We need a small three-jaw air gripper with parallel jaws for customers who load lathes by robot. It picks up round parts of up to 1 kg, some from outside and some from inside a bore, and many are oily. Each jaw has to travel 7 mm and grip with 45 N when closing at 5 bar. Supplies go up to 7 bar, fingers up to 60 mm long, and the housing is proof-tested at 10.5 bar. Parts should sit within 0.1 mm of centre and repeat within 0.02 mm, at two open-close cycles a second and 5 to 60 °C. A 4 mm air hose must pass straight through the middle to blow chips off the chuck.

Keep it within 85 mm diameter, 85 mm length and 650 g, without fingers and air fittings. The robot plate has a 30 mm spigot 2 mm high, three screws on a 48 mm circle and a 3 mm dowel at 18 mm radius, in line with one screw. Some plates are tapped M4, others take M5 screws from behind. Our stock fingers have a slot 12 mm wide and 3 mm deep that straddles the jaw, a 5 mm locating hole 3 mm deep, and an M5 screw 8 mm farther out. Air fittings are M5, 10 mm across flats. Customers bring their own 4 mm round cylinder switches for "open" and "closed".

We'll sell about 500 a year, and I want the works cost under 320 euros. We're a turning, milling and grinding shop. There's no money for moulds or casting tools, and the narrowest round groove our wheels can grind is 3 mm. Customers should be able to change seals without disturbing the jaws.

**Design reasoning**

**1. What the grip asks of the cylinder**

A 1 kg part weighs 9.8 N. Three jaws at 45 N with oily friction of 0.1 hold 3 × 45 × 0.1 = 13.5 N. That is 1.4 times the weight, where a friction grip should hold at least twice, and it leaves little for acceleration.

I allow a fifth for friction and a force ratio of 0.9 from piston to jaw. Closing then needs 3 × 45 / (0.9 × 0.8) = 188 N. With a 12 mm rod at 5 bar, that takes a bore of 24.9 mm, so the bore is 25 mm. Air works both ways, because parts are gripped from inside as well.

The worst case is opening at 7 bar: π/4 × (25² − 8²) × 0.7 = 308 N, or 92 N a jaw. The jaw is driven 15.5 mm below its finger face, so a 60 mm finger puts 92 × 75.5 mm = 7 N m on each jaw's guide.

**2. A clear middle for the hose**

The piston rod is hollow, with a 5.2 mm bore. An 8 mm tail carries the passage through the rear cover. The drive therefore has to sit around the rod: a 17 mm collar with one turned groove works all three jaws together, which also centres them.

**3. Turning axial force into radial force**

- *Wedges.* For the same 6.3 mm piston stroke, the wedge faces lie at 48° to the axis. With friction of 0.15 a jaw gets 63 / tan(48° + 8.5°) = 42 N before any seal drag, which misses 45 N. A 30° wedge gives more force, but needs a 12.1 mm stroke and three hardened angled slots.
- *Levers.* Three L-shaped levers turn on pins, with arms of 9 mm to the rod and 10 mm to the jaw. I choose these.

Both lever tips are round and run between flat faces. Piston and jaw both follow the sine of the lever's angle, so the ratio stays at 0.9 over the whole ±20.5° swing.

The levers are 5 mm thick. Tip contact is √(103 × 115,000 / (π × 5 × 1.985)) ≈ 620 MPa, so they need a hard steel. Wear plate of 450 HB is sold hard and can still be milled, which saves hardening 1,500 levers a year and serves the cost aim.

**4. Jaws that don't jam under long fingers**

A plain slide jams when 2 × 0.15 × 75.5 mm exceeds its bearing spacing, about two thirds of its length. It would have to be 34 mm long. With 7 mm of travel that takes 41 mm of radius, and only 40.5 mm is left between the hose and the 85 mm limit.

So each 24.5 mm jaw runs on two rows of six balls. The balls are 3 mm because that is the narrowest groove we can grind. A row rolls only 3.5 mm, so it needs a cage and two stops, but no return path. Balls chosen 0.002 mm over their track take out the play.

The end ball carries 7,000 × 8.63 / 417 = 145 N upright, or 205 N along its 45° contact. If one jaw alone takes the whole piston force, that rises to √2 × 21,000 × 8.63 / 417 = 615 N. I estimate that a ball bears about 700 N on 420 stainless at 55 HRC; this needs a test. With five balls in a row the end one would see about 860 N, so there are six.

**5. One body from rear face to guide seats**

A separate head would add screws, a joint and a centring error, so cylinder and head are one piece of 6061-T6. It is 57 mm in diameter behind and 76 mm across three lobes. Recesses between the lobes let M4 screws reach the robot plate from the front; M5 threads in the same holes serve the other plates. A flat behind each lobe carries both ports or one switch groove.

Each guide sits between ledges, on a 3 mm pin and four M3 screws from behind. Closing at 7 bar, with 79 N × 75.5 mm = 6 N m, tilts it about the rim of its seat, 36 mm out, and loads the inner pair with 6,000 × 19.5 / (19.5² + 5.5²) = 285 N.

**6. Seals that come out to the rear**

The bore steps down from the rear: 28, 26, 25, 22 mm. Seals pass grooves and airways with 0.3 mm or more to spare on each side. Both covers are slip fits behind retaining rings. Air pushes the rod cover onto a step; the rear ring carries π/4 × (26² − 8²) × 1.05 = 505 N at proof pressure. Moving seals have 10% squeeze for low drag, fixed ones 20%. A rubber bumper ends each stroke.

The rod cover is phosphor bronze, since it is also the rod's bearing. An acetal wear ring guides the piston.

**Making 500 a year**

- Body: turned and bored from bar, milled from both ends, drilled and slotted from the sides, anodised.
- Rod: turned from 420 stainless, broached for a key, hardened at the collar and ground.
- Piston and covers: turned, with the glands of each cover cut in the same chucking as its spigot and bore.
- Guides and jaws: milled from 420 flat bar, vacuum hardened, then ground with their ball grooves.
- Levers: milled and reamed, with bore and tips in one set-up.
- Finger pins: turned, hardened and ground.
- Ball stops, cages and end plates: laser-cut, which needs no tool.
- Star plate: milled from free-cutting steel and blackened.
- Bumpers: cut from rubber strip on a steel-rule die.
- Bought: balls, pivot and guide pins, O-rings, retaining rings, wear ring, magnet, screws, check valves with hand vents.

There is no wiring inside. Each M5 port reaches its chamber through a 1.5 mm airway.

**Assembly and service**

1. Press a finger pin into each jaw. Lay the jaw in its guide and fit the inner stop and end plate. Gauge the pair, slide in both caged rows and close the outer end. The pair stays together from then on.
2. Press the guide pins into the body. Push in the rod with its cover from the rear and fit the front ring.
3. Hold the rod with a 5 mm key from the front and screw on the piston. Fit the rear cover and its ring.
4. Lower each lever into its slot and press in its pivot pin from the side.
5. Set each guide down with its jaw's fork over the lever tip, and screw it on from behind. The inner screws also shut the pivot pins in.
6. Fit the star plate. Test leakage, stroke, force and centring.

To change seals, the rear cover, piston, front ring and rod cover come out to the rear in that order; rod, levers and jaws stay in place. The gripper has to come off the robot for this, and for removing a guide. Vent both chambers first, since air shut in by check valves can shoot the rear cover out.

**Check against the brief**

- Travel of 7 mm a jaw: met, 6.3 × 10/9 = 7.0 mm before the bumpers give.
- 45 N closing at 5 bar: to be tested. It is 189 / 3 × 0.9 × 0.8 = 45 N, with no margin if friction exceeds a fifth. If the test falls short, the bore has to grow.
- 1 kg: missed for oily parts in plain fingers, which hold 1.4 times the weight instead of twice. Fingers for these parts still have to be worked out, with toothed pads, which may mark finished parts, or a shape that carries them, and tested at 5 bar on a moving arm. The model doesn't have them.
- 60 mm fingers at 7 bar: to be tested. If one jaw alone takes the whole piston force, its end ball sees 615 N, against the 700 N that I estimate it bears.
- Proof at 10.5 bar: to be tested.
- Centring within 0.1 mm, repeating within 0.02 mm: to be tested. I expect 0.05 to 0.07 mm and 0.01 mm.
- Two cycles a second: to be tested. At 38 mm/s a stroke takes 0.17 s, and air moves through the airway at about 9.5 m/s.
- 5 to 60 °C: to be tested.
- 4 mm hose: met, 5.2 mm clear.
- 85 × 85 mm: met, 80 mm across the guides and 76 mm long with the finger pins. Under full pressure the bumpers give, and the open jaws reach just under 84 mm across.
- 650 g: estimated at 550 g, to be weighed.
- Robot plate, fingers and fittings: met. The 30 mm recess is 2.5 mm deep for the 2 mm spigot, with screw holes on a 48 mm circle and the dowel hole at 18 mm radius, in line with one. The jaw is 12 mm wide and stands 3.5 mm above its guide, with a 5 mm pin 2.5 mm high and the M5 thread 8 mm farther out. A fitting's corners reach 5.8 mm from the port's axis, and the step is 6.7 mm away. The closed rod stops 0.7 mm short of the robot's spigot, or about 0.3 mm when the bumper gives at full pressure.
- Switches: the grooves fit, 4.2 mm for 4 mm; switching is to be tested.
- Seal change without disturbing the jaws: met, as all six seals sit in the piston and the two covers.
- 320 euros: not costed. Parts, assembly and check valves have to be priced before release. The one-piece body, hard-plate levers and laser-cut small parts serve it.

Still open: the ball guides have no covers against chips, which can jam the jaws. Covers or wipers must be designed before release. The grip is also lost with the air unless a check valve holds it. That drops the part, so each gripper comes with two piloted check valves, which go into the hoses close to its ports. Each has a hand vent on the gripper's side for service. The model doesn't have these valves. They add cost and may slow the cycle, which has to be tested with them, as has how long the seals then keep the grip. The finger thread runs through the jaw, so a screw that is too long will press on the guide, jam the jaw and may dent the ball grooves. The jaw is 8.3 mm thick there, so the manual limits the screw to 8 mm below the finger face.

design.py (build123d, millimetres) builds the pieces and their assembly, and ends with product, the parts list, where each made piece names the folder of its shop programs. Its other words: bodies: what moves as one, the first standing still; joins: how the copies of a body hold; joints: a tree, each at 0 in the pose drawn; flexible: thin and springy; stops: copies that meet at the end of a range; loops: pins that close a linkage; followers: pushed along until they touch; order: each copy with the way it comes from, and how far; show: about six seconds of the product at work; stands: false if it is held, hung or bolted down; mounted: what a wall, door or bench holds; along: threaded on before the wire is fixed; pushed: stays until it is moved on; part_of: the larger machine; yearly: how many are made in a year; spec: the ratings, loads, sizes and flows of such a product; drives: what moves each axis; tools: tool points with their payload; tolerances: datums, sizes and fits that matter, by piece. Part 1 of 2:

FILE: design.py
"""Three-jaw pneumatic centring gripper: 25 mm bore, hollow rod, three levers, jaws on caged, preloaded balls.

Heights (_Z) count from the rear face along the cylinder; radii (_R) count from its axis.
"""
from math import asin, cos, degrees, pi, radians, sin, sqrt, tan

from build123d import *


LOBES = (0, 120, 240)
VALLEYS = (60, 180, 300)
EDGE = 0.3  # broken edges
LEAD = 0.5  # lead-in chamfers
SEAL_LEAD, SEAL_FLARE = 1, 0.35  # length and rise of a 20 degree lead-in for a seal

# Body, outside
BODY_D, HEAD_D, CORE_D = 57, 76, 40
LOBE_W, VALLEY_FILLET = 29, 5.5
FLAT_R, FLAT_Z = 21.5, 40
RECESS_Z, LOBE_Z, SEAT_Z, FRONT_Z = 41, 50.5, 61, 63.5
MOUNT_R, MOUNT_DRILL = 24, 4.2  # passes an M4 bolt from the front
MOUNT_THREAD, MOUNT_DEPTH = 5, 10  # M5 from the rear
DOWEL_D, DOWEL_R, DOWEL_DEPTH = 3, 18, 5  # H7, for an ISO 2338 pin in the robot's adapter
OPEN_PORT_Z = 16
CLOSE_PORT_Z = 33.3  # leaves room beside the step for a fitting of 10 across flats
PORT_THREAD, PORT_DRILL, PORT_SEAT_D, PORT_SEAT, PORT_SINK = 5, 4.2, 8.5, 0.3, 0.2  # M5 x 0.8 air port with a gasket seat
PORT_DEPTH, PORT_DRILLED, AIRWAY_D = 5.5, 7, 1.5
SWITCH_D, SWITCH_R, SWITCH_MOUTH, SWITCH_Z = 4.2, 19, 3, 37  # takes a 4 mm round cylinder switch

# Body, inside. The bore steps down from the rear, so that no seal is pushed over a groove or an airway.
REGISTER_D, REGISTER_Z = 30, 2.5  # H8, centres the gripper on the spigot of the robot's adapter
REAR_D, REAR_Z = 28, 6.7  # takes the rear cover's flange
CLIP_Z, CLIP_GROOVE_D, CLIP_GROOVE_W, CLIP_T = 3.9, 29.4, 1.3, 1.2  # DIN 472 ring for a 28 bore
MOUTH_D, MOUTH_Z = 26, 17  # seat of the rear cover's seal; the rear airway opens into it
BORE_D, BORE_Z = 25, 37.3
FRONT_CLIP_Z, FRONT_CLIP_GROOVE_D = 34.7, 26.2  # inverted ring JV 25 x 1.2
NOSE_D, NOSE_SEAT_Z = 22, 44.5  # seat of the rod cover
ROOM_D, ROOM_Z = 20, 56  # room for the rod's collar
PILOT_D = 11  # centres the star plate

# Levers
PIVOT_R, PIVOT_Z, PIVOT_D = 16, 48, 4.5
PIVOT_STOP_D = 4  # the far end of each pivot hole, whose shoulder stops the pin
PIVOT_L, PIVOT_PRESS, PIVOT_PLAY = 13.8, 0.02, 0.03  # the pin slides through the near wall and the lever, and is tight in the far wall
ROD_ARM, JAW_ARM, LEVER_T = 9, 10, 5
HUB_D, TIP_D, TIP_PLAY, NECK_FILLET = 8.5, 4, 0.03, 1.6
SLOT_W, SLOT_R, SEAT_GAP = 5.4, 23.5, 0.15  # a lever rests on its slot's floor and at the root of the rod's groove to be pinned
SLOT_Z = PIVOT_Z - HUB_D / 2 - SEAT_GAP
JAW_STROKE = 7
JAW_OPENING = 5
STROKE = JAW_STROKE * ROD_ARM / JAW_ARM
SWING = degrees(asin(JAW_STROKE / 2 / JAW_ARM))
LEAN = degrees(asin((JAW_OPENING - JAW_STROKE / 2) / JAW_ARM))
ROD_BACK = (JAW_STROKE - JAW_OPENING) * ROD_ARM / JAW_ARM

# Guide; its heights count from its base
GUIDE_W, GUIDE_H, GUIDE_IN, GUIDE_OUT, GUIDE_CORNER = 25, 9, 6.5, 38, 11
GUIDE_PLAY = 0.04  # between the ledges, which locate it sideways
CHANNEL_W, FLOOR_H, TRACK_H, ROOT_FILLET = 13, 4, 6.6, 0.5
RELIEF_W, RELIEF_H = 11.5, 0.3
GUIDE_MARK_Y, GUIDE_MARK_W = -9.1, 1.1  # groove on the reference side
WINDOW_L, WINDOW_W, WINDOW_FILLET = 16, 6.6, 1.6
OUTER_SCREW_R, INNER_SCREW_R, GUIDE_SCREW_Y = 30.5, 16.5, 9.7  # four M3 from behind; the inner two also shut the pivot pin in
INNER_SCREW_L, GUIDE_ENGAGED, GUIDE_TAPPED, GUIDE_DRILLED = 30, 4, 4.8, 5.7
GUIDE_PIN_D, GUIDE_PIN_L, GUIDE_PIN_DEPTH = 3, 8, 5  # ISO 2338 pin between the outer screws; it locates the guide lengthwise
GUIDE_PIN_PRESS, GUIDE_PIN_PLAY = 0.02, 0.15
TOP_Z = SEAT_Z + GUIDE_H
TRACK_Z = SEAT_Z + TRACK_H

# Jaw; its heights count from the balls
JAW_L, JAW_W, JAW_TOP, JAW_UNDER = 24.5, 12, 5.9, -2.4
JAW_MARK_Y, JAW_MARK_W = -3.4, 0.4  # groove on the reference side
FINGER_THREAD, FINGER_DRILL, FINGER_SINK_D, FINGER_X = 5, 4.2, 5.3, 1.75  # M5 for the finger
PIN_D, PIN_H, PIN_X = 5, 2.5, -6.25  # h7, locates the finger
SHANK_D, SHANK_L, SHANK_PRESS, SHANK_HOLE = 3, 4, 0.012, 5
LUG_X, LUG_L, LUG_END, FORK_H = -7.75, 7, -11.2, -8.6  # forked lug; its ground flanks run 1 past the middle of the lever's tip
JAW_R = PIVOT_R + JAW_OPENING - JAW_STROKE / 2 - LUG_X

# Balls: a caged row on each side of a jaw rolls half as far as the jaw, between two stops
TRACK_W, TRACK_Y = 3, 6.25
FLANK_R, PRELOAD = 0.52 * TRACK_W, 0.002  # gothic arcs that bear at 45 degrees; the balls are larger than their track
TRACK_MOUTH = 3.5  # lead-in at the outer end of the jaw
BALLS_IN_ROW, BALL_PITCH = 6, 3.45  # six, in case one jaw takes the whole piston force
CAGE_L, CAGE_H, CAGE_T, POCKET_D = 19.05, 4.4, 0.3, 3.1  # its end pockets are open, so that the balls meet the stops
BALL_D = TRACK_W + PRELOAD
ROW_R = PIVOT_R - LUG_X + (JAW_OPENING - JAW_STROKE / 2) / 2

# Ball stop and end plate; their heights count from the balls
STOP_T, STOP_LOW, STOP_HOLE, EAR_D = 0.5, -2.1, 1.8, 2.6  # its ears reach into the guide's grooves
PLATE_W, PLATE_T, PLATE_LOW, PLATE_HIGH, PLATE_FILLET = 11, 1, -0.2, 4.8, 1.5
SCALLOP_R, SCALLOP = 14, 0.4
END_SCREW_Y, END_SCREW_H, END_SINK_D = 2.75, 2.3, 3.4
END_THREAD, END_SCREW_L, END_HEAD_D, END_HEAD_H, END_CLEAR = 1.6, 4, 2.8, 0.85, 2  # JCIS 10-70 instrument screw
END_DRILL, END_TAPPED, END_DRILLED = 1.25, 3.1, 3.65

# Star plate and its screws
STAR_HOLE, STAR_FLAT_R, STAR_FLAT_W = 9, 5.8, 12.6
STAR_FILLET = 1.6  # a cutter rounds the sharp inside corners
STAR_SCREW_R, BOSS_D, BOSS_H, STAR_SINK_D = 17.5, 5.5, 3, 6.5
SPIGOT_L, SPIGOT_PLAY = 5.2, 0.06
STAR_TAPPED, STAR_DRILLED = 7.8, 8.7
STAR_T = TOP_Z - FRONT_Z
SCREW_D, SCREW_L, SCREW_HEAD_D, SCREW_HEAD_H, SCREW_KEY = 3, 10, 5.5, 3, 2.5  # ISO 4762 M3 x 10
SCREW_DRILL, SCREW_CLEAR, SCREW_SINK_D = 2.5, 3.4, 6
GUIDE_SCREWS = ((OUTER_SCREW_R, SCREW_L), (INNER_SCREW_R, INNER_SCREW_L))

# Rod and piston, placed with the jaws wide open
ROD_D, TAIL_D, ROD_BORE, ROD_PLAY = 12, 8, 5.2, 0.03
TAIL_Z, SHOULDER_Z = 9, 28.3  # the tail never enters the register
ROD_THREAD, ROD_PITCH, UNDERCUT_D, UNDERCUT_W = 9, 0.75, 7.9, 1.3  # M9 x 0.75, screwed to the shoulder with thread lock
COLLAR_D, CHEEK = 17, 2
SNOUT_D, SNOUT_Z = 8.5, 65  # keeps chips out of the lever room
SOCKET_AF, SOCKET_L = 5.1, 5  # a 5 mm hexagon key holds the rod from the front
COLLAR_Z = PIVOT_Z + STROKE / 2
COLLAR_ROOT_D = 2 * (PIVOT_R - ROD_ARM - SEAT_GAP) - TIP_D
PISTON_D, PISTON_REAR, PISTON_FRONT, PISTON_SEAL_Z = 24.7, 20, 32.5, 30
SPANNER_D, SPANNER_R, SPANNER_DEPTH = 2.5, 7.25, 3  # two holes for a pin wrench
WEAR_Z, WEAR_W, WEAR_ROOT_D, WEAR_PLAY, WEAR_END_PLAY, WEAR_GAP = 25, 2.5, 22, 0.05, 0.1, 1  # the ring alone touches the bore
JOINT_SEAL_Z = 30.6
MAGNET_D, MAGNET_BORE, MAGNET_T, GLUE_GAP = 24, 20, 3, 0.08
BUMPER_D, BUMPER_T, BUMPER_STRETCH, BUMPER_SEAT_D, BUMPER_SEAT_H = 20, 1, 0.5, 14, 0.6

# Covers; both are slip fits behind a retaining ring, and come out to the rear
FLANGE_PLAY, SPIGOT_FIT = 0.15, 0.03
STOP_BOSS_D, PULL_D, PULL_Z, PULL_W = 18.5, 17.3, 34.4, 0.9  # the rod cover's boss, with a groove for a puller
SKIRT_D, SKIRT_Z, NOSE_Z, ROD_SEAL_Z, NOSE_SEAL_Z = 17.6, 40, 41.8, 36.8, 39.6
COVER_SEAL_Z, TAIL_SEAL_Z, TAIL_BORE = 9.5, 10.8, 8.3
FRONT_STOP_Z = PISTON_FRONT + BUMPER_T
REAR_STOP_Z = PISTON_REAR - BUMPER_T - STROKE
COVER_Z, FLANGE_Z = CLIP_Z + CLIP_GROOVE_W, FRONT_CLIP_Z + CLIP_GROOVE_W

# O-rings (bore, cord, squeeze), and the width of the gland for each cord
SLIDING, STATIC = 0.1, 0.2
PISTON_SEAL, ROD_SEAL, TAIL_SEAL = (21, 2, SLIDING), (12, 1.5, SLIDING), (8, 1.5, SLIDING)
ROD_COVER_SEAL, REAR_COVER_SEAL, JOINT_SEAL = (19, 1.5, STATIC), (23, 1.5, STATIC), (12, 1, STATIC)
GLAND_W = {1: 1.3, 1.5: 2, 2: 2.65}

LOW = (Align.CENTER, Align.CENTER, Align.MIN)
HIGH = (Align.CENTER, Align.CENTER, Align.MAX)


def polar(r, angle, across=0):
    """The point r out along the angle, and across to its left."""
    a = radians(angle)
    return r * cos(a) - across * sin(a), r * sin(a) + across * cos(a)


def half_section(*corners):
    """Half of a turned section, from (diameter, height) corners."""
    with BuildSketch(Plane.XZ) as section:
        Polygon(*[(d / 2, z) for d, z in corners], align=None)
    return section.sketch


def gland(face_d, z, seal, way):
    """Corners of the groove for a seal that bears on the diameter face_d; way is -1 in a shaft and 1 in a bore."""
    _, cord, squeeze = seal
    depth, width = cord * (1 - squeeze), GLAND_W[cord]
    root, mouth = face_d + 2 * way * depth, face_d - way
    return (mouth, z - width / 2), (root, z - width / 2), (root, z + width / 2), (mouth, z + width / 2)


def blind_hole(d, depth, drill=None, drilled=None):
    """Corners of a hole that goes down from height 0 and ends in a 118 degree point; tapped, if it has a drill."""
    drill, drilled = drill or d, drilled or depth
    point = drill / 2 / tan(radians(59))
    step = [(drill, -depth), (drill, -drilled)] if drilled > depth else []
    return [(0, 0), (d, 0), (d, -depth), *step, (0, -drilled - point)]


def drilled(*corners):
    """The metal that a drill or tap takes out."""
    with BuildPart() as hole:
        revolve(half_section(*corners), Axis.Z)
    return hole.part


def valley_outline():
    """The room between two lobes, about +X: two flanks that blend into the core."""
    centre_d, across = CORE_D / 2 + VALLEY_FILLET, LOBE_W / 2 + VALLEY_FILLET
    along = sqrt(centre_d ** 2 - across ** 2)
    on_core = Vector(polar(along, 60, -across)) * (CORE_D / 2 / centre_d)
    on_flank, outside = polar(along, 60, -LOBE_W / 2), polar(HEAD_D, 60, -LOBE_W / 2)
    with BuildSketch() as valley:
        with BuildLine():
            Polyline((HEAD_D, 0), outside, on_flank)
            RadiusArc(on_flank, on_core, -VALLEY_FILLET)
            RadiusArc(on_core, (CORE_D / 2, 0), CORE_D / 2)
            mirror(about=Plane.XZ)
        make_face()
    return valley.sketch


def body_outside():
    return [(BODY_D - 2 * LEAD, 0), (BODY_D, LEAD), (BODY_D, LOBE_Z), (HEAD_D - 2 * LEAD, LOBE_Z), (HEAD_D, LOBE_Z + LEAD),
            (HEAD_D, FRONT_Z - EDGE), (HEAD_D - 2 * EDGE, FRONT_Z)]


def body_bore():
    return [(REGISTER_D + 2 * EDGE, 0), (REGISTER_D, EDGE), (REGISTER_D, REGISTER_Z), (REAR_D + 2 * EDGE, REGISTER_Z), (REAR_D, REGISTER_Z + EDGE),
            (REAR_D, REAR_Z), (MOUTH_D + 2 * SEAL_FLARE, REAR_Z), (MOUTH_D, REAR_Z + SEAL_LEAD),
            (MOUTH_D, MOUTH_Z), (BORE_D, MOUTH_Z + SEAL_LEAD * (MOUTH_D - BORE_D) / 2 / SEAL_FLARE),
            (BORE_D, BORE_Z), (NOSE_D + 2 * SEAL_FLARE, BORE_Z), (NOSE_D, BORE_Z + SEAL_LEAD), (NOSE_D, NOSE_SEAT_Z), (ROOM_D, NOSE_SEAT_Z + 1)]


def make_body():
    """Cylinder and three-lobed head in one piece."""
    valley = valley_outline()
    star_thread = drilled(*blind_hole(SCREW_D, STAR_TAPPED, SCREW_DRILL, STAR_DRILLED))
    dowel_hole = drilled(*blind_hole(DOWEL_D, DOWEL_DEPTH, DOWEL_D - 0.2, DOWEL_DEPTH + 1))
    guide_pin_hole = drilled(*blind_hole(GUIDE_PIN_D - GUIDE_PIN_PRESS, GUIDE_PIN_DEPTH, GUIDE_PIN_D - 0.2, GUIDE_PIN_DEPTH + 1))
    pivot_hole = drilled((0, 1), (PIVOT_D + 2 * EDGE + 1, 1), (PIVOT_D + 2 * EDGE + 1, 0.5), (PIVOT_D, -EDGE), (PIVOT_D, -LOBE_W / 2),
                         (PIVOT_D - PIVOT_PRESS, -LOBE_W / 2), (PIVOT_D - PIVOT_PRESS, -(LOBE_W + PIVOT_L) / 2),
                         (PIVOT_STOP_D, -(LOBE_W + PIVOT_L) / 2), (PIVOT_STOP_D, -LOBE_W - 1), (0, -LOBE_W - 1))
    switch_hole = drilled(*blind_hole(SWITCH_D, SWITCH_Z))
    rear = Plane.XY.rotated((180, 0, 0))
    with BuildPart() as body:
        revolve(half_section(*body_outside(), (PILOT_D, FRONT_Z), (PILOT_D, ROOM_Z), (ROOM_D, ROOM_Z), *body_bore()[::-1]), Axis.Z)
        with Locations((0, 0, CLIP_Z)):
            Cylinder(CLIP_GROOVE_D / 2, CLIP_GROOVE_W, align=LOW, mode=Mode.SUBTRACT)
        with Locations((0, 0, FRONT_CLIP_Z)):
            Cylinder(FRONT_CLIP_GROOVE_D / 2, CLIP_GROOVE_W, align=LOW, mode=Mode.SUBTRACT)
        # recesses between the lobes
        with BuildSketch(Plane.XY.offset(RECESS_Z)):
            with PolarLocations(0, 3, VALLEYS[0]):
                add(valley)
        extrude(amount=FRONT_Z, mode=Mode.SUBTRACT)
        # a flat behind each lobe
        with BuildSketch():
            with PolarLocations(FLAT_R, 3):
                Rectangle(BODY_D, BODY_D, align=(Align.MIN, Align.CENTER))
        extrude(amount=FLAT_Z, mode=Mode.SUBTRACT)
        # guide seats
        with BuildSketch(Plane.XY.offset(SEAT_Z)):
            with PolarLocations(HEAD_D / 2, 3):
                Rectangle(HEAD_D, GUIDE_W)
        extrude(amount=FRONT_Z, mode=Mode.SUBTRACT)
        with Locations((0, 0, SEAT_Z)):
            Cone(PILOT_D / 2, PILOT_D / 2 + EDGE, EDGE, align=HIGH, mode=Mode.SUBTRACT)
        # lever slots
        with BuildSketch(Plane.XY.offset(SLOT_Z)):
            with PolarLocations(SLOT_R / 2, 3):
                SlotCenterToCenter(SLOT_R, SLOT_W)
        extrude(amount=FRONT_Z, mode=Mode.SUBTRACT)
        # pivot holes
        with Locations(*[Rot(0, 0, angle) * Location((PIVOT_R, -LOBE_W / 2, PIVOT_Z), (90, 0, 0)) for angle in LOBES]):
            add(pivot_hole, mode=Mode.SUBTRACT)
        # holes for the guides' screws and pins, and for the star plate's screws
        for radius, length in GUIDE_SCREWS:
            with Locations((0, 0, head_z(length))), Locations(*guide_screw_places(radius)):
                Cylinder(SCREW_SINK_D / 2, FRONT_Z, align=HIGH, mode=Mode.SUBTRACT)
                Cylinder(SCREW_CLEAR / 2, length, align=LOW, mode=Mode.SUBTRACT)
        with Locations((0, 0, SEAT_Z)), PolarLocations(OUTER_SCREW_R, 3):
            add(guide_pin_hole, mode=Mode.SUBTRACT)
            Cone((GUIDE_PIN_D - GUIDE_PIN_PRESS) / 2, (GUIDE_PIN_D - GUIDE_PIN_PRESS) / 2 + EDGE, EDGE, align=HIGH, mode=Mode.SUBTRACT)
        with Locations((0, 0, FRONT_Z)), PolarLocations(STAR_SCREW_R, 3, VALLEYS[0]):
            add(star_thread, mode=Mode.SUBTRACT)
        # mounting holes and dowel hole
        with PolarLocations(MOUNT_R, 3, VALLEYS[0]):
            Cylinder(MOUNT_DRILL / 2, RECESS_Z, align=LOW, mode=Mode.SUBTRACT)
            Cylinder(MOUNT_THREAD / 2, MOUNT_DEPTH, align=LOW, mode=Mode.SUBTRACT)
            with Locations((0, 0, RECESS_Z)):
                Cone(MOUNT_DRILL / 2, MOUNT_DRILL / 2 + EDGE, EDGE, align=HIGH, mode=Mode.SUBTRACT)
        with Locations(rear), Locations((-DOWEL_R, 0)):
            add(dowel_hole, mode=Mode.SUBTRACT)
            Cone(DOWEL_D / 2, DOWEL_D / 2 + EDGE, EDGE, align=HIGH, mode=Mode.SUBTRACT)
        # air ports
        with Locations(*[Location((FLAT_R, 0, z), (0, 90, 0)) for z in (OPEN_PORT_Z, CLOSE_PORT_Z)]):
            Cylinder(PORT_SEAT_D / 2, PORT_SEAT, align=HIGH, mode=Mode.SUBTRACT)
            with Locations((0, 0, -PORT_SEAT)):
                Cone(PORT_THREAD / 2, PORT_THREAD / 2 + PORT_SINK, PORT_SINK, align=HIGH, mode=Mode.SUBTRACT)
            Cylinder(PORT_THREAD / 2, PORT_DEPTH, align=HIGH, mode=Mode.SUBTRACT)
            Cylinder(PORT_DRILL / 2, PORT_DRILLED, align=HIGH, mode=Mode.SUBTRACT)
            Cylinder(AIRWAY_D / 2, FLAT_R - BORE_D / 2 + 1, align=HIGH, mode=Mode.SUBTRACT)
        # switch grooves in the two lower flats
        with Locations(rear), Locations(*[polar(SWITCH_R, angle) for angle in LOBES[1:]]):
            add(switch_hole, mode=Mode.SUBTRACT)
        for angle in LOBES[1:]:
            with BuildSketch(Plane((*polar(SWITCH_R, angle), 0), x_dir=(0, 0, 1), z_dir=(*polar(1, angle), 0))):
                SlotOverall(2 * SWITCH_Z, SWITCH_MOUTH)
            extrude(amount=SWITCH_D, mode=Mode.SUBTRACT)
    return body.part


def guide_screw_places(radius):
    return [polar(radius, angle, side * GUIDE_SCREW_Y) for angle in LOBES for side in (1, -1)]


def head_z(length):
    """Where the head of a guide's screw bears."""
    return SEAT_Z + GUIDE_ENGAGED - length


def guide_outline():
    half = (GUIDE_W - GUIDE_PLAY) / 2
    return [(GUIDE_OUT, -half), (GUIDE_OUT, half), (GUIDE_CORNER, half), (GUIDE_IN, CHANNEL_W / 2), (GUIDE_IN, -CHANNEL_W / 2), (GUIDE_CORNER, -half)]


def track_outline():
    """The way of one row of balls: two flanks in the guide, and two in the jaw."""
    with BuildSketch() as track:
        Circle(TRACK_W)
        for angle in range(45, 360, 90):
            with Locations(polar(FLANK_R - TRACK_W / 2, angle)):
                Circle(FLANK_R, mode=Mode.INTERSECT)
    return track.sketch


def make_guide():
    """Hardened channel with a ball groove in each wall; x counts from the cylinder's axis."""
    track = track_outline()
    thread = drilled(*blind_hole(SCREW_D, GUIDE_TAPPED, SCREW_DRILL, GUIDE_DRILLED))
    pin_r = (GUIDE_PIN_D + GUIDE_PIN_PLAY) / 2
    with BuildPart() as guide:
        with BuildSketch():
            Polygon(*guide_outline(), align=None)
        extrude(amount=GUIDE_H)
        chamfer(guide.edges().filter_by(Axis.X), EDGE)
        # channel, ball grooves, relief and reference mark
        with BuildSketch(Plane.YZ):
            with Locations((0, FLOOR_H)):
                RectangleRounded(CHANNEL_W, GUIDE_H, ROOT_FILLET, align=(Align.CENTER, Align.MIN))
            with Locations((TRACK_Y, TRACK_H), (-TRACK_Y, TRACK_H)):
                add(track)
            Rectangle(RELIEF_W, 2 * RELIEF_H)
            with Locations((GUIDE_MARK_Y, GUIDE_H)):
                RegularPolygon(GUIDE_MARK_W / 2, 4)
        extrude(amount=GUIDE_OUT, mode=Mode.SUBTRACT)
        # window for the jaw's lug
        with BuildSketch():
            with Locations((PIVOT_R, 0)):
                RectangleRounded(WINDOW_L, WINDOW_W, WINDOW_FILLET)
        extrude(amount=FLOOR_H, mode=Mode.SUBTRACT)
        with Locations(*[Location((radius, side * GUIDE_SCREW_Y, 0), (180, 0, 0)) for radius, _ in GUIDE_SCREWS for side in (1, -1)]):
            add(thread, mode=Mode.SUBTRACT)
        # hole for the locating pin
        with Locations((OUTER_SCREW_R, 0, RELIEF_H)):
            Cylinder(pin_r, FLOOR_H, align=LOW, mode=Mode.SUBTRACT)
            Cone(pin_r + EDGE, pin_r, EDGE, align=LOW, mode=Mode.SUBTRACT)
    return guide.part


def make_jaw():
    """Ball carriage with the finger face on top and a forked lug below; x points outward."""
    track = track_outline()
    end_thread = drilled(*blind_hole(END_THREAD, END_TAPPED, END_DRILL, END_DRILLED))
    pin_hole = drilled(*blind_hole(SHANK_D, SHANK_HOLE))
    with BuildPart() as jaw:
        with Locations((0, 0, JAW_UNDER)):
            Box(JAW_L, JAW_W, JAW_TOP - JAW_UNDER, align=LOW)
        chamfer(jaw.edges().filter_by(Axis.X).group_by(Axis.Z)[-1], LEAD)
        # lug
        with Locations((LUG_X, 0, JAW_UNDER)):
            Box(LUG_L, LEVER_T, JAW_UNDER - LUG_END, align=HIGH)
        fillet(jaw.faces().filter_by(Axis.Z).sort_by(Axis.Z)[1].inner_wires()[0].edges(), ROOT_FILLET)
        # fork
        with BuildSketch(Plane.XZ):
            with Locations((LUG_X, LUG_END)):
                SlotCenterToCenter(2 * (FORK_H - LUG_END), TIP_D, rotation=90)
                RegularPolygon(TIP_D / 2 + EDGE, 4)
        extrude(amount=LEVER_T, both=True, mode=Mode.SUBTRACT)
        # ball grooves and reference mark
        with BuildSketch(Plane.YZ):
            with GridLocations(2 * TRACK_Y, 0, 2, 1):
                add(track)
            with Locations((JAW_MARK_Y, JAW_TOP)):
                RegularPolygon(JAW_MARK_W / 2, 4)
        extrude(amount=JAW_L, both=True, mode=Mode.SUBTRACT)
        # lead-ins for the balls, which are fed from the outer end
        with Locations(jaw_ends()[0]), GridLocations(2 * TRACK_Y, 0, 2, 1):
            Cone(TRACK_MOUTH / 2 - LEAD, TRACK_MOUTH / 2, LEAD, align=HIGH, mode=Mode.SUBTRACT)
        # finger face
        with Locations((FINGER_X, 0, JAW_TOP)):
            CounterSinkHole(FINGER_THREAD / 2, FINGER_SINK_D / 2, JAW_TOP - JAW_UNDER, counter_sink_angle=90)
        with Locations((PIN_X, 0, JAW_TOP)):
            add(pin_hole, mode=Mode.SUBTRACT)
            Cone(SHANK_D / 2, SHANK_D / 2 + EDGE, EDGE, align=HIGH, mode=Mode.SUBTRACT)
        with Locations(*jaw_ends()), Locations(*end_screw_places()):
            add(end_thread, mode=Mode.SUBTRACT)
    return jaw.part


def jaw_ends():
    """Where the outer and the inner ball stop lie on a jaw."""
    return [Plane((way * JAW_L / 2, 0, 0), x_dir=(0, way, 0), z_dir=(way, 0, 0)).location for way in (1, -1)]


def end_screw_places():
    return [(side * END_SCREW_Y, END_SCREW_H) for side in (1, -1)]


def ball_places():
    """The balls of one row, from its middle."""
    return [(BALL_PITCH * (k - (BALLS_IN_ROW - 1) / 2), 0) for k in range(BALLS_IN_ROW)]


def cage_outline():
    with BuildSketch() as outline:
        RectangleRounded(CAGE_L, CAGE_H, LEAD)
        with Locations(*ball_places()):
            Circle(POCKET_D / 2, mode=Mode.SUBTRACT)
    return outline.sketch


def make_cage():
    """Strip that keeps the balls of one row apart; it runs in the gap between jaw and guide."""
    outline = cage_outline()
    with BuildPart() as cage:
        extrude(outline, CAGE_T / 2, both=True)
    return cage.part


def ball_stop_outline():
    with BuildSketch() as outline:
        with Locations((0, (STOP_LOW + PLATE_HIGH) / 2)):
            RectangleRounded(PLATE_W, PLATE_HIGH - STOP_LOW, LEAD)
        SlotCenterToCenter(2 * TRACK_Y, EAR_D)
    return outline.sketch


def make_ball_stop():
    """Keeps both rows of balls beside the jaw; it lies on the jaw's end at z = 0."""
    outline = ball_stop_outline()
    with BuildPart() as stop:
        extrude(outline, STOP_T)
        with Locations((0, 0, STOP_T)), Locations(*end_screw_places()):
            Hole(STOP_HOLE / 2)
    return stop.part


def end_plate_outline():
    with BuildSketch() as outline:
        with Locations((0, (PLATE_LOW + PLATE_HIGH) / 2)):
            Rectangle(PLATE_W, PLATE_HIGH - PLATE_LOW)
        fillet(outline.vertices().group_by(Axis.Y)[0], PLATE_FILLET)
        with Locations((0, PLATE_HIGH - SCALLOP + SCALLOP_R)):
            Circle(SCALLOP_R, mode=Mode.SUBTRACT)
    return outline.sketch


def make_end_plate():
    outline = end_plate_outline()
    with BuildPart() as plate:
        extrude(outline, PLATE_T)
        with Locations((0, 0, PLATE_T)), Locations(*end_screw_places()):
            CounterSinkHole(END_CLEAR / 2, END_SINK_D / 2, counter_sink_angle=90)
    return plate.part


def finger_pin_outside():
    shank = SHANK_D + SHANK_PRESS
    return [(shank - 2 * EDGE, -SHANK_L), (shank, LEAD - SHANK_L), (shank, 0), (PIN_D, 0), (PIN_D, PIN_H - EDGE), (PIN_D - 2 * EDGE, PIN_H)]


def make_finger_pin():
    with BuildPart() as pin:
        revolve(half_section((0, -SHANK_L), *finger_pin_outside(), (0, PIN_H)), Axis.Z)
    return pin.part


def star_outline():
    """Three flats that face the jaws, and three arms that widen to the screw bosses."""
    root_x, root_y = polar(STAR_FLAT_R, -60, STAR_FLAT_W / 2)
    reach = sqrt((STAR_SCREW_R - root_x) ** 2 + root_y ** 2)
    flare = degrees(asin(BOSS_D / 2 / reach) - asin(-root_y / reach))
    tip_x, tip_y = STAR_SCREW_R - BOSS_D / 2 * sin(radians(flare)), BOSS_D / 2 * cos(radians(flare))
    arm = [(root_x, root_y), (tip_x, -tip_y), (tip_x, tip_y), (root_x, -root_y)]
    with BuildSketch() as star:
        Polygon(*[polar(x, angle, y) for angle in VALLEYS for x, y in arm], align=None)
        fillet(star.vertices().sort_by_distance((0, 0, 0))[:6], STAR_FILLET)
        with PolarLocations(STAR_SCREW_R, 3, VALLEYS[0]):
            Circle(BOSS_D / 2)
    return star.sketch


def make_star_plate():
    """Closes the middle between the guides; it lies on the body at z = 0."""
    outline = star_outline()
    with BuildPart() as star:
        extrude(outline, STAR_T)
        Cylinder((PILOT_D - SPIGOT_PLAY) / 2, SPIGOT_L, align=HIGH)
        chamfer(star.edges().group_by(Axis.Z)[0], EDGE)
        Hole(STAR_HOLE / 2)
        with Locations((0, 0, STAR_T)), PolarLocations(STAR_SCREW_R, 3, VALLEYS[0]):
            CounterBoreHole(SCREW_CLEAR / 2, STAR_SINK_D / 2, STAR_T - BOSS_H)
    return star.part


LEVER_TIPS = ((-ROD_ARM, 0), (0, JAW_ARM))


def lever_outline():
    """A hub and two tapered arms with round tips."""
    with BuildSketch() as outline:
        Circle(HUB_D / 2)
        for arm, angle in ((ROD_ARM, 180), (JAW_ARM, 90)):
            spread = 90 - degrees(asin(HUB_D / 2 / arm))
            Polygon((0, 0), polar(HUB_D / 2, angle - spread), polar(arm, angle), polar(HUB_D / 2, angle + spread), align=None)
        with Locations(*LEVER_TIPS):
            Circle((TIP_D - TIP_PLAY) / 2)
        necks = [v for x, y in LEVER_TIPS for v in outline.vertices().sort_by_distance((0.8 * x, 0.8 * y, 0))[:2]]
        crook = outline.vertices().sort_by_distance((-HUB_D / 2, HUB_D / 2, 0))[0]
        fillet([*necks, crook], NECK_FILLET)
    return outline.sketch


def make_lever():
    outline = lever_outline()
    with BuildPart() as lever:
        extrude(outline, LEVER_T / 2, both=True)
        Hole((PIVOT_D + PIVOT_PLAY) / 2)
        chamfer(lever.edges().filter_by(GeomType.CIRCLE).filter_by(lambda e: e.is_closed), EDGE)
    return lever.part


def rod_tail():
    """The rod's outside from the tail's end up to the collar."""
    tail, rod = TAIL_D - ROD_PLAY, ROD_D - ROD_PLAY
    return [(tail - 2 * EDGE, TAIL_Z), (tail, TAIL_Z + 0.7), (tail, PISTON_REAR), (ROD_THREAD, PISTON_REAR + LEAD),
            (ROD_THREAD, SHOULDER_Z), (rod - 2 * EDGE, SHOULDER_Z), (rod, SHOULDER_Z + 0.7), (rod, COLLAR_Z - TIP_D / 2 - CHEEK),
            (COLLAR_D, COLLAR_Z - TIP_D / 2 - CHEEK)]


def rod_snout():
    """The rod's outside from the snout's end back to the collar."""
    return [(SNOUT_D - 2 * EDGE, SNOUT_Z), (SNOUT_D, SNOUT_Z - EDGE), (SNOUT_D, COLLAR_Z + TIP_D / 2 + CHEEK), (COLLAR_D, COLLAR_Z + TIP_D / 2 + CHEEK)]


def make_rod():
    """Hollow piston rod; the groove in its collar works all three levers."""
    with BuildPart() as rod:
        revolve(half_section((ROD_BORE, TAIL_Z), *rod_tail(), *rod_snout()[::-1], (ROD_BORE, SNOUT_Z)), Axis.Z)
        cheeks = [face for face in rod.faces().filter_by(Axis.Z) if abs(face.center().Z - COLLAR_Z) < TIP_D + CHEEK]
        fillet([face.edges().sort_by(SortBy.RADIUS)[0] for face in cheeks], ROOT_FILLET)
        # groove for the levers
        with BuildSketch(Plane.XZ):
            with Locations((COLLAR_ROOT_D / 2, COLLAR_Z)):
                RectangleRounded(COLLAR_D / 2, TIP_D, ROOT_FILLET, align=(Align.MIN, Align.CENTER))
        revolve(axis=Axis.Z, mode=Mode.SUBTRACT)
        # thread relief
        with BuildSketch(Plane.XZ):
            with Locations((UNDERCUT_D / 2, SHOULDER_Z)):
                Rectangle(ROD_D / 2, UNDERCUT_W, align=(Align.MIN, Align.MAX))
        revolve(axis=Axis.Z, mode=Mode.SUBTRACT)
        # hexagon socket
        with BuildSketch(Plane.XY.offset(SNOUT_Z)):
            RegularPolygon(SOCKET_AF / 2, 6, major_radius=False)
        extrude(amount=-SOCKET_L, mode=Mode.SUBTRACT)
    return rod.part


def piston_rear():
    """The piston's outside from its rear face to its lands."""
    seat, land = MAGNET_BORE - GLUE_GAP, PISTON_REAR + MAGNET_T
    return [(seat - 2 * EDGE, PISTON_REAR), (seat, PISTON_REAR + EDGE), (seat, land), (PISTON_D, land)]


def piston_front():
    """The piston's outside from the bumper's seat to its lands."""
    return [(BUMPER_SEAT_D, PISTON_FRONT + BUMPER_SEAT_H), (BUMPER_SEAT_D, PISTON_FRONT), (PISTON_D - 2 * EDGE, PISTON_FRONT), (PISTON_D, PISTON_FRONT - EDGE)]


def piston_bore():
    top = PISTON_FRONT + BUMPER_SEAT_H
    return [(ROD_D + 2 * EDGE, top), (ROD_D, top - 0.8), (ROD_D, SHOULDER_Z)]


GLANDS = {"piston": gland(BORE_D, PISTON_SEAL_Z, PISTON_SEAL, -1), "joint": gland(ROD_D - ROD_PLAY, JOINT_SEAL_Z, JOINT_SEAL, 1),
          "rod": gland(ROD_D - ROD_PLAY, ROD_SEAL_Z, ROD_SEAL, 1), "nose": gland(NOSE_D, NOSE_SEAL_Z, ROD_COVER_SEAL, -1),
          "tail": gland(TAIL_D - ROD_PLAY, TAIL_SEAL_Z, TAIL_SEAL, 1), "rear": gland(MOUTH_D, COVER_SEAL_Z, REAR_COVER_SEAL, -1)}


def make_piston():
    spanner_hole = drilled(*blind_hole(SPANNER_D, SPANNER_DEPTH))
    with BuildPart() as piston:
        revolve(half_section((ROD_THREAD, PISTON_REAR), *piston_rear(), *piston_front()[::-1], *piston_bore(), (ROD_THREAD, SHOULDER_Z)), Axis.Z)
        for name in ("piston", "joint"):
            revolve(half_section(*GLANDS[name]), Axis.Z, mode=Mode.SUBTRACT)
        # groove for the wear ring
        with BuildSketch(Plane.XZ):
            with Locations((WEAR_ROOT_D / 2, WEAR_Z)):
                Rectangle(BORE_D / 2, WEAR_W + WEAR_END_PLAY, align=(Align.MIN, Align.MIN))
        revolve(axis=Axis.Z, mode=Mode.SUBTRACT)
        # holes for the pin wrench
        with Locations(Location((0, 0, PISTON_REAR), (180, 0, 0))), PolarLocations(SPANNER_R, 2):
            add(spanner_hole, mode=Mode.SUBTRACT)
    return piston.part


def rod_cover_front():
    """The rod cover's outside from its nose to its flange."""
    nose = NOSE_D - SPIGOT_FIT
    return [(nose - 2 * EDGE, NOSE_Z), (nose, NOSE_Z - EDGE), (nose, BORE_Z), (BORE_D - FLANGE_PLAY - 2 * EDGE, BORE_Z), (BORE_D - FLANGE_PLAY, BORE_Z - EDGE)]


def rod_cover_rear():
    """The rod cover's outside from its stop face to its flange."""
    return [(STOP_BOSS_D, FRONT_STOP_Z), (STOP_BOSS_D, FLANGE_Z), (BORE_D - FLANGE_PLAY, FLANGE_Z)]


def rod_cover_bore():
    return [(SKIRT_D, NOSE_Z), (SKIRT_D, SKIRT_Z), (ROD_D + 2 * EDGE, SKIRT_Z), (ROD_D, SKIRT_Z - EDGE), (ROD_D, FRONT_STOP_Z + EDGE)]


def make_rod_cover():
    """Bronze bearing of the rod, and front wall of the cylinder."""
    with BuildPart() as cover:
        revolve(half_section(*rod_cover_rear(), *rod_cover_front()[::-1], *rod_cover_bore(), (ROD_D + 2 * EDGE, FRONT_STOP_Z)), Axis.Z)
        for name in ("nose", "rod"):
            revolve(half_section(*GLANDS[name]), Axis.Z, mode=Mode.SUBTRACT)
        # groove for a puller
        with BuildSketch(Plane.XZ):
            with Locations((PULL_D / 2, PULL_Z)):
                Rectangle(BORE_D / 2, PULL_W, align=(Align.MIN, Align.MIN))
        revolve(axis=Axis.Z, mode=Mode.SUBTRACT)
    return cover.part


def rear_cover_outside():
    """The rear cover's outside from the bumper's seat to its outer face."""
    spigot, flange = MOUTH_D - SPIGOT_FIT, REAR_D - FLANGE_PLAY
    return [(BUMPER_SEAT_D, REAR_STOP_Z + BUMPER_SEAT_H), (BUMPER_SEAT_D, REAR_STOP_Z), (spigot - 2 * EDGE, REAR_STOP_Z), (spigot, REAR_STOP_Z - EDGE),
            (spigot, REAR_Z), (flange, REAR_Z), (flange, COVER_Z)]


def rear_cover_bore():
    top = REAR_STOP_Z + BUMPER_SEAT_H
    return [(TAIL_BORE + 2 * EDGE, top), (TAIL_BORE, top - EDGE), (TAIL_BORE, COVER_Z)]


def make_rear_cover():
    with BuildPart() as cover:
        revolve(half_section(*rear_cover_outside(), *rear_cover_bore()[::-1]), Axis.Z)
        for name in ("rear", "tail"):
            revolve(half_section(*GLANDS[name]), Axis.Z, mode=Mode.SUBTRACT)
    return cover.part


def ring(outside, inside, thickness):
    with BuildPart() as part:
        with BuildSketch():
            Circle(outside / 2)
            Circle(inside / 2, mode=Mode.SUBTRACT)
        extrude(amount=thickness)
    return part.part


def make_bumper():
    return ring(BUMPER_D, BUMPER_SEAT_D - BUMPER_STRETCH, BUMPER_T)


def make_magnet():
    return ring(MAGNET_D, MAGNET_BORE, MAGNET_T)


def make_wear_ring():
    with BuildPart() as band:
        add(ring(BORE_D - WEAR_PLAY, WEAR_ROOT_D, WEAR_W))
        with Locations((BORE_D / 2, 0)):
            Box(BORE_D / 2, WEAR_GAP, WEAR_W, align=LOW, mode=Mode.SUBTRACT)
    return band.part


def make_o_ring(size):
    bore, cord, _ = size
    with BuildPart() as seal:
        Torus((bore + cord) / 2, cord / 2)
    return seal.part


def make_retaining_ring():
    """DIN 472 28 x 1.2, as it sits in its groove."""
    back, gap, eye = 2.9, 4, 2
    with BuildPart() as clip:
        with BuildSketch():
            Circle(CLIP_GROOVE_D / 2)
            with Locations((0.6, 0)):
                Circle(CLIP_GROOVE_D / 2 - back + 0.6, mode=Mode.SUBTRACT)
            with Locations(*[polar(CLIP_GROOVE_D / 2 - back, side * 22) for side in (1, -1)]):
                Circle(eye)
                Circle(eye / 2, mode=Mode.SUBTRACT)
            with Locations((CLIP_GROOVE_D / 2, 0)):
                Rectangle(CLIP_GROOVE_D / 2, gap + eye, mode=Mode.SUBTRACT)
        extrude(amount=CLIP_T)
    return clip.part


def make_front_ring():
    """Inverted retaining ring JV 25 x 1.2, as it sits in its groove: its lugs point outward, and leave a round opening."""
    back, gap, eye = 2.8, 6, 1.5
    with BuildPart() as clip:
        with BuildSketch():
            Circle(FRONT_CLIP_GROOVE_D / 2)
            Circle(FRONT_CLIP_GROOVE_D / 2 - back, mode=Mode.SUBTRACT)
            with Locations(*[polar((FRONT_CLIP_GROOVE_D - back) / 2, side * 23) for side in (1, -1)]):
                Circle(eye / 2, mode=Mode.SUBTRACT)
            with Locations((FRONT_CLIP_GROOVE_D / 2, 0)):
                Rectangle(FRONT_CLIP_GROOVE_D / 2, gap, mode=Mode.SUBTRACT)
        extrude(amount=CLIP_T)
    return clip.part


def make_pin(d, length):
    """A needle roller or a dowel pin, standing on z = 0."""
    with BuildPart() as pin:
        Cylinder(d / 2, length, align=LOW)
        chamfer(pin.edges().filter_by(GeomType.CIRCLE), EDGE)
    return pin.part


def make_ball():
    with BuildPart() as ball:
        Sphere(BALL_D / 2)
    return ball.part


def make_cap_screw(length):
    """Socket head with a straight knurl."""
    with BuildPart() as screw:
        Cylinder(SCREW_HEAD_D / 2, SCREW_HEAD_H, align=LOW)
        chamfer(screw.edges().group_by(Axis.Z)[-1], EDGE)
        with BuildSketch(Plane.XY.offset(EDGE)):
            with PolarLocations(SCREW_HEAD_D / 2, 30):
                RegularPolygon(0.14, 4)
        extrude(amount=SCREW_HEAD_H, mode=Mode.SUBTRACT)
        with BuildSketch(Plane.XY.offset(SCREW_HEAD_H)):
            RegularPolygon(SCREW_KEY / 2, 6, major_radius=False)
        extrude(amount=-0.55 * SCREW_HEAD_H, mode=Mode.SUBTRACT)
        Cylinder(SCREW_D / 2, length, align=HIGH)
        chamfer(screw.edges().group_by(Axis.Z)[0], EDGE)
    return screw.part


def make_end_screw():
    """Countersunk head with a cross recess; its top is at z = 0."""
    rim = END_HEAD_H - (END_HEAD_D - END_THREAD) / 2
    with BuildPart() as screw:
        revolve(half_section((0, 0), (END_HEAD_D, 0), (END_HEAD_D, -rim), (END_THREAD, -END_HEAD_H), (END_THREAD, -END_SCREW_L),
                             (0, -END_SCREW_L)), Axis.Z)
        for plane in (Plane.XZ, Plane.YZ):
            with BuildSketch(plane):
                RegularPolygon(0.95, 4)
            extrude(amount=0.2, both=True, mode=Mode.SUBTRACT)
    return screw.part

AXIS_HEIGHT = -polar(sqrt(HEAD_D ** 2 - LOBE_W ** 2) / 2, LOBES[1], LOBE_W / 2)[0]
BODY = Location((TOP_Z, 0, AXIS_HEIGHT), (0, -90, 0))
ROD = BODY * Pos(0, 0, -ROD_BACK)
SIDES = [BODY * Rot(0, 0, angle) for angle in LOBES]
PIVOTS = [side * Pos(PIVOT_R, 0, PIVOT_Z) for side in SIDES]
LEVERS = [pivot * Rot(0, LEAN, 0) * Rot(90, 0, 0) for pivot in PIVOTS]
JAWS = [side * Pos(JAW_R, 0, TRACK_Z) for side in SIDES]
ROWS = [side * Location((ROW_R, way * TRACK_Y, TRACK_Z), (90, 0, 0)) for side in SIDES for way in (1, -1)]
ENDS = [jaw * end for jaw in JAWS for end in jaw_ends()]
END_SCREW_Z = STOP_T + PLATE_T + END_HEAD_H - (END_SINK_D - END_THREAD) / 2

if __name__ == "__main__":
    guide, jaw, lever, stop, plate = make_guide(), make_jaw(), make_lever(), make_ball_stop(), make_end_plate()
    finger_pin, ball, cage, bumper = make_finger_pin(), make_ball(), make_cage(), make_bumper()
    pivot_pin, guide_pin = make_pin(PIVOT_D, PIVOT_L), make_pin(GUIDE_PIN_D, GUIDE_PIN_L)
    cap_screw, long_screw, end_screw = make_cap_screw(SCREW_L), make_cap_screw(INNER_SCREW_L), make_end_screw()
    assembly = Compound(children=[
        BODY * make_body(),  # Body-1
        BODY * make_rod_cover(),  # Rod cover-1
        BODY * Pos(0, 0, NOSE_SEAL_Z) * make_o_ring(ROD_COVER_SEAL),  # Rod cover seal-1
        BODY * Pos(0, 0, ROD_SEAL_Z) * make_o_ring(ROD_SEAL),  # Rod seal-1
        BODY * Pos(0, 0, FRONT_CLIP_Z) * make_front_ring(),  # Front retaining ring-1
        BODY * make_rear_cover(),  # Rear cover-1
        BODY * Pos(0, 0, COVER_SEAL_Z) * make_o_ring(REAR_COVER_SEAL),  # Rear cover seal-1
        BODY * Pos(0, 0, TAIL_SEAL_Z) * make_o_ring(TAIL_SEAL),  # Tail seal-1
        BODY * Pos(0, 0, CLIP_Z) * make_retaining_ring(),  # Retaining ring-1
        ROD * make_rod(),  # Piston rod-1
        ROD * make_piston(),  # Piston-1
        ROD * Pos(0, 0, PISTON_SEAL_Z) * make_o_ring(PISTON_SEAL),  # Piston seal-1
        ROD * Pos(0, 0, JOINT_SEAL_Z) * make_o_ring(JOINT_SEAL),  # Joint seal-1
        ROD * Pos(0, 0, WEAR_Z + WEAR_END_PLAY / 2) * make_wear_ring(),  # Wear ring-1
        ROD * Pos(0, 0, PISTON_REAR) * make_magnet(),  # Magnet-1
        ROD * Pos(0, 0, PISTON_FRONT) * bumper,  # Bumper-1
        BODY * Pos(0, 0, REAR_STOP_Z) * bumper,  # Bumper-2
        *[place * lever for place in LEVERS],  # Lever
        *[pivot * Rot(90, 0, 0) * Pos(0, 0, -PIVOT_L / 2) * pivot_pin for pivot in PIVOTS],  # Pivot pin
        *[side * Pos(0, 0, SEAT_Z) * guide for side in SIDES],  # Guide
        *[side * Pos(OUTER_SCREW_R, 0, SEAT_Z - GUIDE_PIN_DEPTH) * guide_pin for side in SIDES],  # Guide pin
        *[BODY * Location((x, y, head_z(SCREW_L)), (180, 0, 0)) * cap_screw for x, y in guide_screw_places(OUTER_SCREW_R)],  # Guide screw
        *[BODY * Location((x, y, head_z(INNER_SCREW_L)), (180, 0, 0)) * long_screw for x, y in guide_screw_places(INNER_SCREW_R)],  # Inner guide screw
        *[place * jaw for place in JAWS],  # Jaw
        *[place * Pos(PIN_X, 0, JAW_TOP) * finger_pin for place in JAWS],  # Finger pin
        *[end * stop for end in ENDS],  # Ball stop
        *[end * Pos(0, 0, STOP_T) * plate for end in ENDS],  # End plate
        *[end * Pos(x, y, END_SCREW_Z) * end_screw for end in ENDS for x, y in end_screw_places()],  # End plate screw
        *[row * cage for row in ROWS],  # Ball cage
        *[row * Pos(spot) * ball for row in ROWS for spot in ball_places()],  # Ball
        BODY * Pos(0, 0, FRONT_Z) * make_star_plate(),  # Star plate-1
        *[BODY * Pos(*polar(STAR_SCREW_R, angle), FRONT_Z + BOSS_H) * cap_screw for angle in VALLEYS],  # Star plate screw
    ])


def point(place, x=0, y=0, z=0):
    return [round(v, 4) for v in (place * Pos(x, y, z)).position]


def way(place, x=0, y=0, z=0):
    return [round(v, 6) for v in (place * Pos(x, y, z)).position - place.position]


def copies(name, each, k):
    """The copies of a piece that belong to number k (from 0) of several like sets."""
    return [f"{name}-{k * each + n + 1}" for n in range(each)]


FORWARD, BACK = way(BODY, z=1), way(BODY, z=-1)
RATED_BAR, MOST_BAR, PROOF_BAR = 5, 7, 10.5
CLOSING_N = round(pi / 4 * (BORE_D ** 2 - ROD_D ** 2) * RATED_BAR / 10)
GRIP_N, MOST_GRIP_N, FINGER_L = 45, 92, 60  # a jaw: closing at 5 bar after friction, opening at 7 bar; a long finger


def slide_steps(k):
    """A jaw is laid in its guide on a shim, and the inner stop's ears line it up. Both are gauged over balls, and take the grade that gives the preload."""
    out, inward = way(SIDES[k], x=1), way(SIDES[k], x=-1)
    rows = (2 * k, 2 * k + 1)

    def close(end, side):
        return [{"put": [f"Ball stop-{end + 1}"], "from": side, "travel": 15},
                {"put": [f"End plate-{end + 1}"], "from": side, "travel": 15},
                {"put": copies("End plate screw", 2, end), "from": side, "travel": 15}]

    return [{"group": f"jaw {k + 1}", "steps": [{"put": [f"Jaw-{k + 1}"]}, {"put": [f"Finger pin-{k + 1}"], "from": FORWARD, "travel": 8}]},
            *[{"group": f"row {n + 1}", "steps": [{"put": [f"Ball cage-{n + 1}"]},
                                                  {"put": copies("Ball", BALLS_IN_ROW, n), "from": way(SIDES[k], y=1), "travel": 5}]} for n in rows],
            {"group": f"slide {k + 1}", "steps": [
                {"put": [f"Guide-{k + 1}"]},
                {"put": [f"@jaw {k + 1}"], "from": FORWARD, "travel": 20},
                *close(2 * k + 1, inward),
                *[{"put": [f"@row {n + 1}"], "from": out, "travel": 25} for n in rows],
                *close(2 * k, out)]}]


def thread(male, d, pitch, start, end):
    return {"male": male, "d": d, "pitch": pitch, "from": [0, 0, start], "to": [0, 0, end]}


def o_ring(size):
    return {"bought": f"ORING {size[0]}x{size[1]}", "material": "rubber NBR"}


def round_fit(d, z, size, **more):
    """A band on a diameter about the piece's axis."""
    return {"at": [0, d / 2, z], "size": size, **more}


def level(d, z, place):
    """A band on the height of a shoulder."""
    return {"at": [0, d / 2, z], "place": place}


def gland_fit(name, size):
    (root, low), (_, high) = GLANDS[name][1:3]
    return round_fit(root, (low + high) / 2, size, ra=1.6)


def race_fits(x, z, way):
    """Both ball grooves, at a flank; way is 1 in the guide and -1 in the jaw."""
    across, up = polar(TRACK_W / 2, 45)
    return [{"at": [x, side * (TRACK_Y + way * across), z + up], "position": 0.01, "ra": 0.2} for side in (1, -1)]


# Bores, glands and shoulders keep the seals' squeeze and the rings' end play.
# Register, pivots, lever tips, fork and finger pin centre the fingers on the robot's flange.
TOLERANCES = {
    "Body": {"general": "ISO 2768-mK", "datums": [[*polar(DOWEL_R, VALLEYS[0]), 0], [0, REGISTER_D / 2, REGISTER_Z / 2], [-DOWEL_R, 0, DOWEL_DEPTH / 2]],
             "features": [round_fit(REGISTER_D, REGISTER_Z / 2, "H8"), round_fit(REAR_D, REAR_Z - 1, "H10"),
                          round_fit(MOUTH_D, COVER_SEAL_Z, "H8", ra=0.8), round_fit(BORE_D, PISTON_SEAL_Z, "H8", position=0.02, ra=0.4),
                          round_fit(NOSE_D, NOSE_SEAL_Z, "H7", position=0.02, ra=0.8),
                          round_fit(CLIP_GROOVE_D, CLIP_Z + LEAD, "H12"), round_fit(FRONT_CLIP_GROOVE_D, FRONT_CLIP_Z + LEAD, "H12"),
                          level(REAR_D + LEAD, CLIP_Z, 0.03), level(REAR_D - LEAD, REAR_Z, 0.03),
                          level(BORE_D + LEAD, FRONT_CLIP_Z, 0.03), level(BORE_D - LEAD, BORE_Z, 0.03),
                          {"at": [-DOWEL_R, 0, DOWEL_DEPTH / 2], "size": "H7", "position": 0.05},
                          *[{"at": [*polar(PIVOT_R, angle, side * LEVER_T), PIVOT_Z], "size": "JS6", "position": 0.03} for angle in LOBES for side in (1, -1)],
                          *[{"at": [*polar(OUTER_SCREW_R, angle), SEAT_Z - 2], "size": "H7", "position": 0.05} for angle in LOBES],
                          {"at": [SLOT_R, GUIDE_SCREW_Y, SEAT_Z], "place": 0.02},
                          *[{"at": [*polar(SLOT_R, angle, side * GUIDE_W / 2), SEAT_Z + 1], "place": 0.015} for angle in LOBES for side in (1, -1)]]},
    "Rod cover": {"features": [round_fit(NOSE_D - SPIGOT_FIT, BORE_Z + LEAD, "h7"), round_fit(ROD_D, PULL_Z, "H7", position=0.02),
                               round_fit(ROD_D, SKIRT_Z - 1, "H7", position=0.02), gland_fit("rod", "JS8"), gland_fit("nose", "js9"),
                               level(BORE_D - 2, FLANGE_Z, 0.03)]},
    "Rear cover": {"features": [round_fit(MOUTH_D - SPIGOT_FIT, REAR_Z + 1, "h8"), round_fit(REAR_D - FLANGE_PLAY, REAR_Z - 1, "h11"),
                                gland_fit("tail", "JS8"), gland_fit("rear", "js9"), level(MOUTH_D, COVER_Z, 0.03)]},
    "Piston": {"features": [round_fit(ROD_D, SHOULDER_Z + 1, "H8"), round_fit(PISTON_D, WEAR_Z - 1, "h10"),
                            round_fit(WEAR_ROOT_D, WEAR_Z + 1, "h8", position=0.03), gland_fit("piston", "js8"), gland_fit("joint", "JS9")]},
    "Piston rod": {"features": [round_fit(ROD_D - ROD_PLAY, ROD_SEAL_Z, "js6", ra=0.2), round_fit(TAIL_D - ROD_PLAY, TAIL_Z + 5, "js7", position=0.02, ra=0.2),
                                *[level(COLLAR_D - 2, COLLAR_Z + side * TIP_D / 2, 0.005) for side in (1, -1)]]},
    "Lever": {"datums": [[HUB_D / 2 - 1, 0, LEVER_T / 2], [0, 0, 0]],
              "features": [{"at": [0, 0, 0], "size": "JS7"},
                           *[{"at": [x, y, 0], "d": TIP_D - TIP_PLAY, "size": "js8", "position": 0.03} for x, y in LEVER_TIPS]]},
    "Guide": {"datums": [[SLOT_R, GUIDE_SCREW_Y, 0], [SLOT_R, (GUIDE_PLAY - GUIDE_W) / 2, FLOOR_H]],
              "features": [{"at": [SLOT_R, (GUIDE_W - GUIDE_PLAY) / 2, FLOOR_H], "place": 0.005}, *race_fits(SLOT_R, TRACK_H, 1),
                           {"at": [OUTER_SCREW_R, 0, FLOOR_H / 2], "size": "H11", "position": 0.1}]},
    "Jaw": {"datums": [[(PIN_X + FINGER_X) / 2, 0, JAW_TOP], [0, -JAW_W / 2, JAW_TOP / 2], [PIN_X, 0, JAW_TOP - 2]],
            "features": [{"at": [PIN_X, 0, JAW_TOP - 2], "size": "H6"}, {"at": [0, JAW_W / 2, JAW_TOP / 2], "place": 0.01}, *race_fits(0, 0, -1),
                         *[{"at": [LUG_X + side * TIP_D / 2, 0, FORK_H - 1], "place": 0.005} for side in (1, -1)]]},
    "Finger pin": {"features": [round_fit(SHANK_D + SHANK_PRESS, -SHANK_L / 2, "js5"), round_fit(PIN_D, PIN_H / 2, "h7", position=0.01)]},
}

product = {
    "name": "Three-jaw pneumatic parallel gripper, 25 mm bore",
    "yearly": 500,
    "pieces": {
        "Body": {"folder": "body", "material": "aluminium 6061-T6", "finish": "aluminium"},
        "Guide": {"folder": "guide", "material": "stainless steel 420", "finish": "stainless steel"},
        "Jaw": {"folder": "jaw", "material": "stainless steel 420", "finish": "stainless steel"},
        "Finger pin": {"folder": "finger_pin", "material": "stainless steel 420", "finish": "stainless steel"},
        "Ball stop": {"folder": "ball_stop", "material": "spring steel", "finish": "blackened steel"},
        "Ball cage": {"folder": "ball_cage", "material": "stainless spring steel 301", "finish": "stainless steel"},
        "End plate": {"folder": "end_plate", "material": "stainless steel 304", "finish": "stainless steel"},
        "Star plate": {"folder": "star_plate", "material": "free-cutting steel 11SMnPb30", "finish": "blackened steel"},
        "Lever": {"folder": "lever", "material": "wear steel 450 HB", "finish": "steel"},
        "Piston rod": {"folder": "piston_rod", "material": "stainless steel 420", "finish": "stainless steel",
                       "threads": [thread(True, ROD_THREAD, ROD_PITCH, PISTON_REAR, SHOULDER_Z - UNDERCUT_W)]},
        "Piston": {"folder": "piston", "material": "aluminium 6061-T6", "finish": "aluminium",
                   "threads": [thread(False, ROD_THREAD, ROD_PITCH, PISTON_REAR, SHOULDER_Z)]},
        "Rod cover": {"folder": "rod_cover", "material": "phosphor bronze", "finish": "bronze"},
        "Rear cover": {"folder": "rear_cover", "material": "aluminium 6061-T6", "finish": "aluminium"},
        "Bumper": {"folder": "bumper", "material": "rubber NBR", "finish": "black rubber"},
        # The O-rings are of 60 Shore A and greased; they are drawn round, as they are before fitting
        "Piston seal": o_ring(PISTON_SEAL),
        "Rod seal": o_ring(ROD_SEAL),
        "Tail seal": o_ring(TAIL_SEAL),
        "Rod cover seal": o_ring(ROD_COVER_SEAL),
        "Rear cover seal": o_ring(REAR_COVER_SEAL),
        "Joint seal": o_ring(JOINT_SEAL),
        "Magnet": {"bought": "bonded ring magnet 24 x 20 x 3", "material": "magnet", "finish": "dark grey plastic", "grams": 2.4},
        "Retaining ring": {"bought": "DIN 472 retaining ring 28 x 1.2", "material": "spring steel", "finish": "blackened steel", "flexible": True},
        "Front retaining ring": {"bought": "inverted retaining ring JV 25 x 1.2", "material": "spring steel", "finish": "blackened steel", "flexible": True},
        "Wear ring": {"bought": "split piston wear ring 25 x 22 x 2.5", "material": "acetal (POM)", "finish": "white plastic", "flexible": True},
        "Guide pin": {"bought": f"ISO2338 {GUIDE_PIN_D}x{GUIDE_PIN_L}"},
        "Pivot pin": {"bought": f"hardened needle roller {PIVOT_D} x {PIVOT_L}", "material": "bearing steel 100Cr6", "finish": "steel"},
        "Ball": {"bought": f"stainless steel ball {TRACK_W}, ISO 3290 G5, in gauges of 0.001 from -0.01 to +0.01", "material": "stainless steel 420", "finish": "chrome"},
        # All cap screws go in with medium thread lock.
        "Guide screw": {"bought": f"ISO4762 M{SCREW_D}x{SCREW_L}"},
        "Inner guide screw": {"bought": f"ISO4762 M{SCREW_D}x{INNER_SCREW_L}"},
        "Star plate screw": {"bought": f"ISO4762 M{SCREW_D}x{SCREW_L}", "finish": "stainless steel"},
        "End plate screw": {"bought": "JCIS 10-70 type 3 countersunk screw M1.6 x 4, thread lock", "material": "stainless steel 304",
                            "finish": "stainless steel", "threads": [thread(True, END_THREAD, 0.35, -END_HEAD_H, -END_SCREW_L)]},
    },
    "bodies": {
        "body": ["Body-1"],
        "piston": ["Piston rod-1", "Piston-1", "Piston seal-1", "Joint seal-1", "Wear ring-1", "Magnet-1", "Bumper-1"],
        **{f"lever {k + 1}": [f"Lever-{k + 1}"] for k in range(3)},
        **{f"jaw {k + 1}": [f"Jaw-{k + 1}", f"Finger pin-{k + 1}", *copies("Ball stop", 2, k), *copies("End plate", 2, k),
                            *copies("End plate screw", 4, k)] for k in range(3)},
        **{f"row {n + 1}": [f"Ball cage-{n + 1}", *copies("Ball", BALLS_IN_ROW, n)] for n in range(6)},
    },
    "joins": [
        ["Retaining ring-1", "Body-1", "snap"],  # both are closed with pliers, and let go in their grooves
        ["Front retaining ring-1", "Body-1", "snap"],
        ["Magnet-1", "Piston-1", "glue"],
        ["Bumper-1", "Piston-1", "press"],  # both are stretched over a boss
        ["Bumper-2", "Rear cover-1", "press"],
        *[[f"Guide pin-{n}", "Body-1", "press"] for n in (1, 2, 3)],
        *[[f"Pivot pin-{n}", "Body-1", "press"] for n in (1, 2, 3)],
        *[[f"Finger pin-{n}", f"Jaw-{n}", "press"] for n in (1, 2, 3)],
    ],
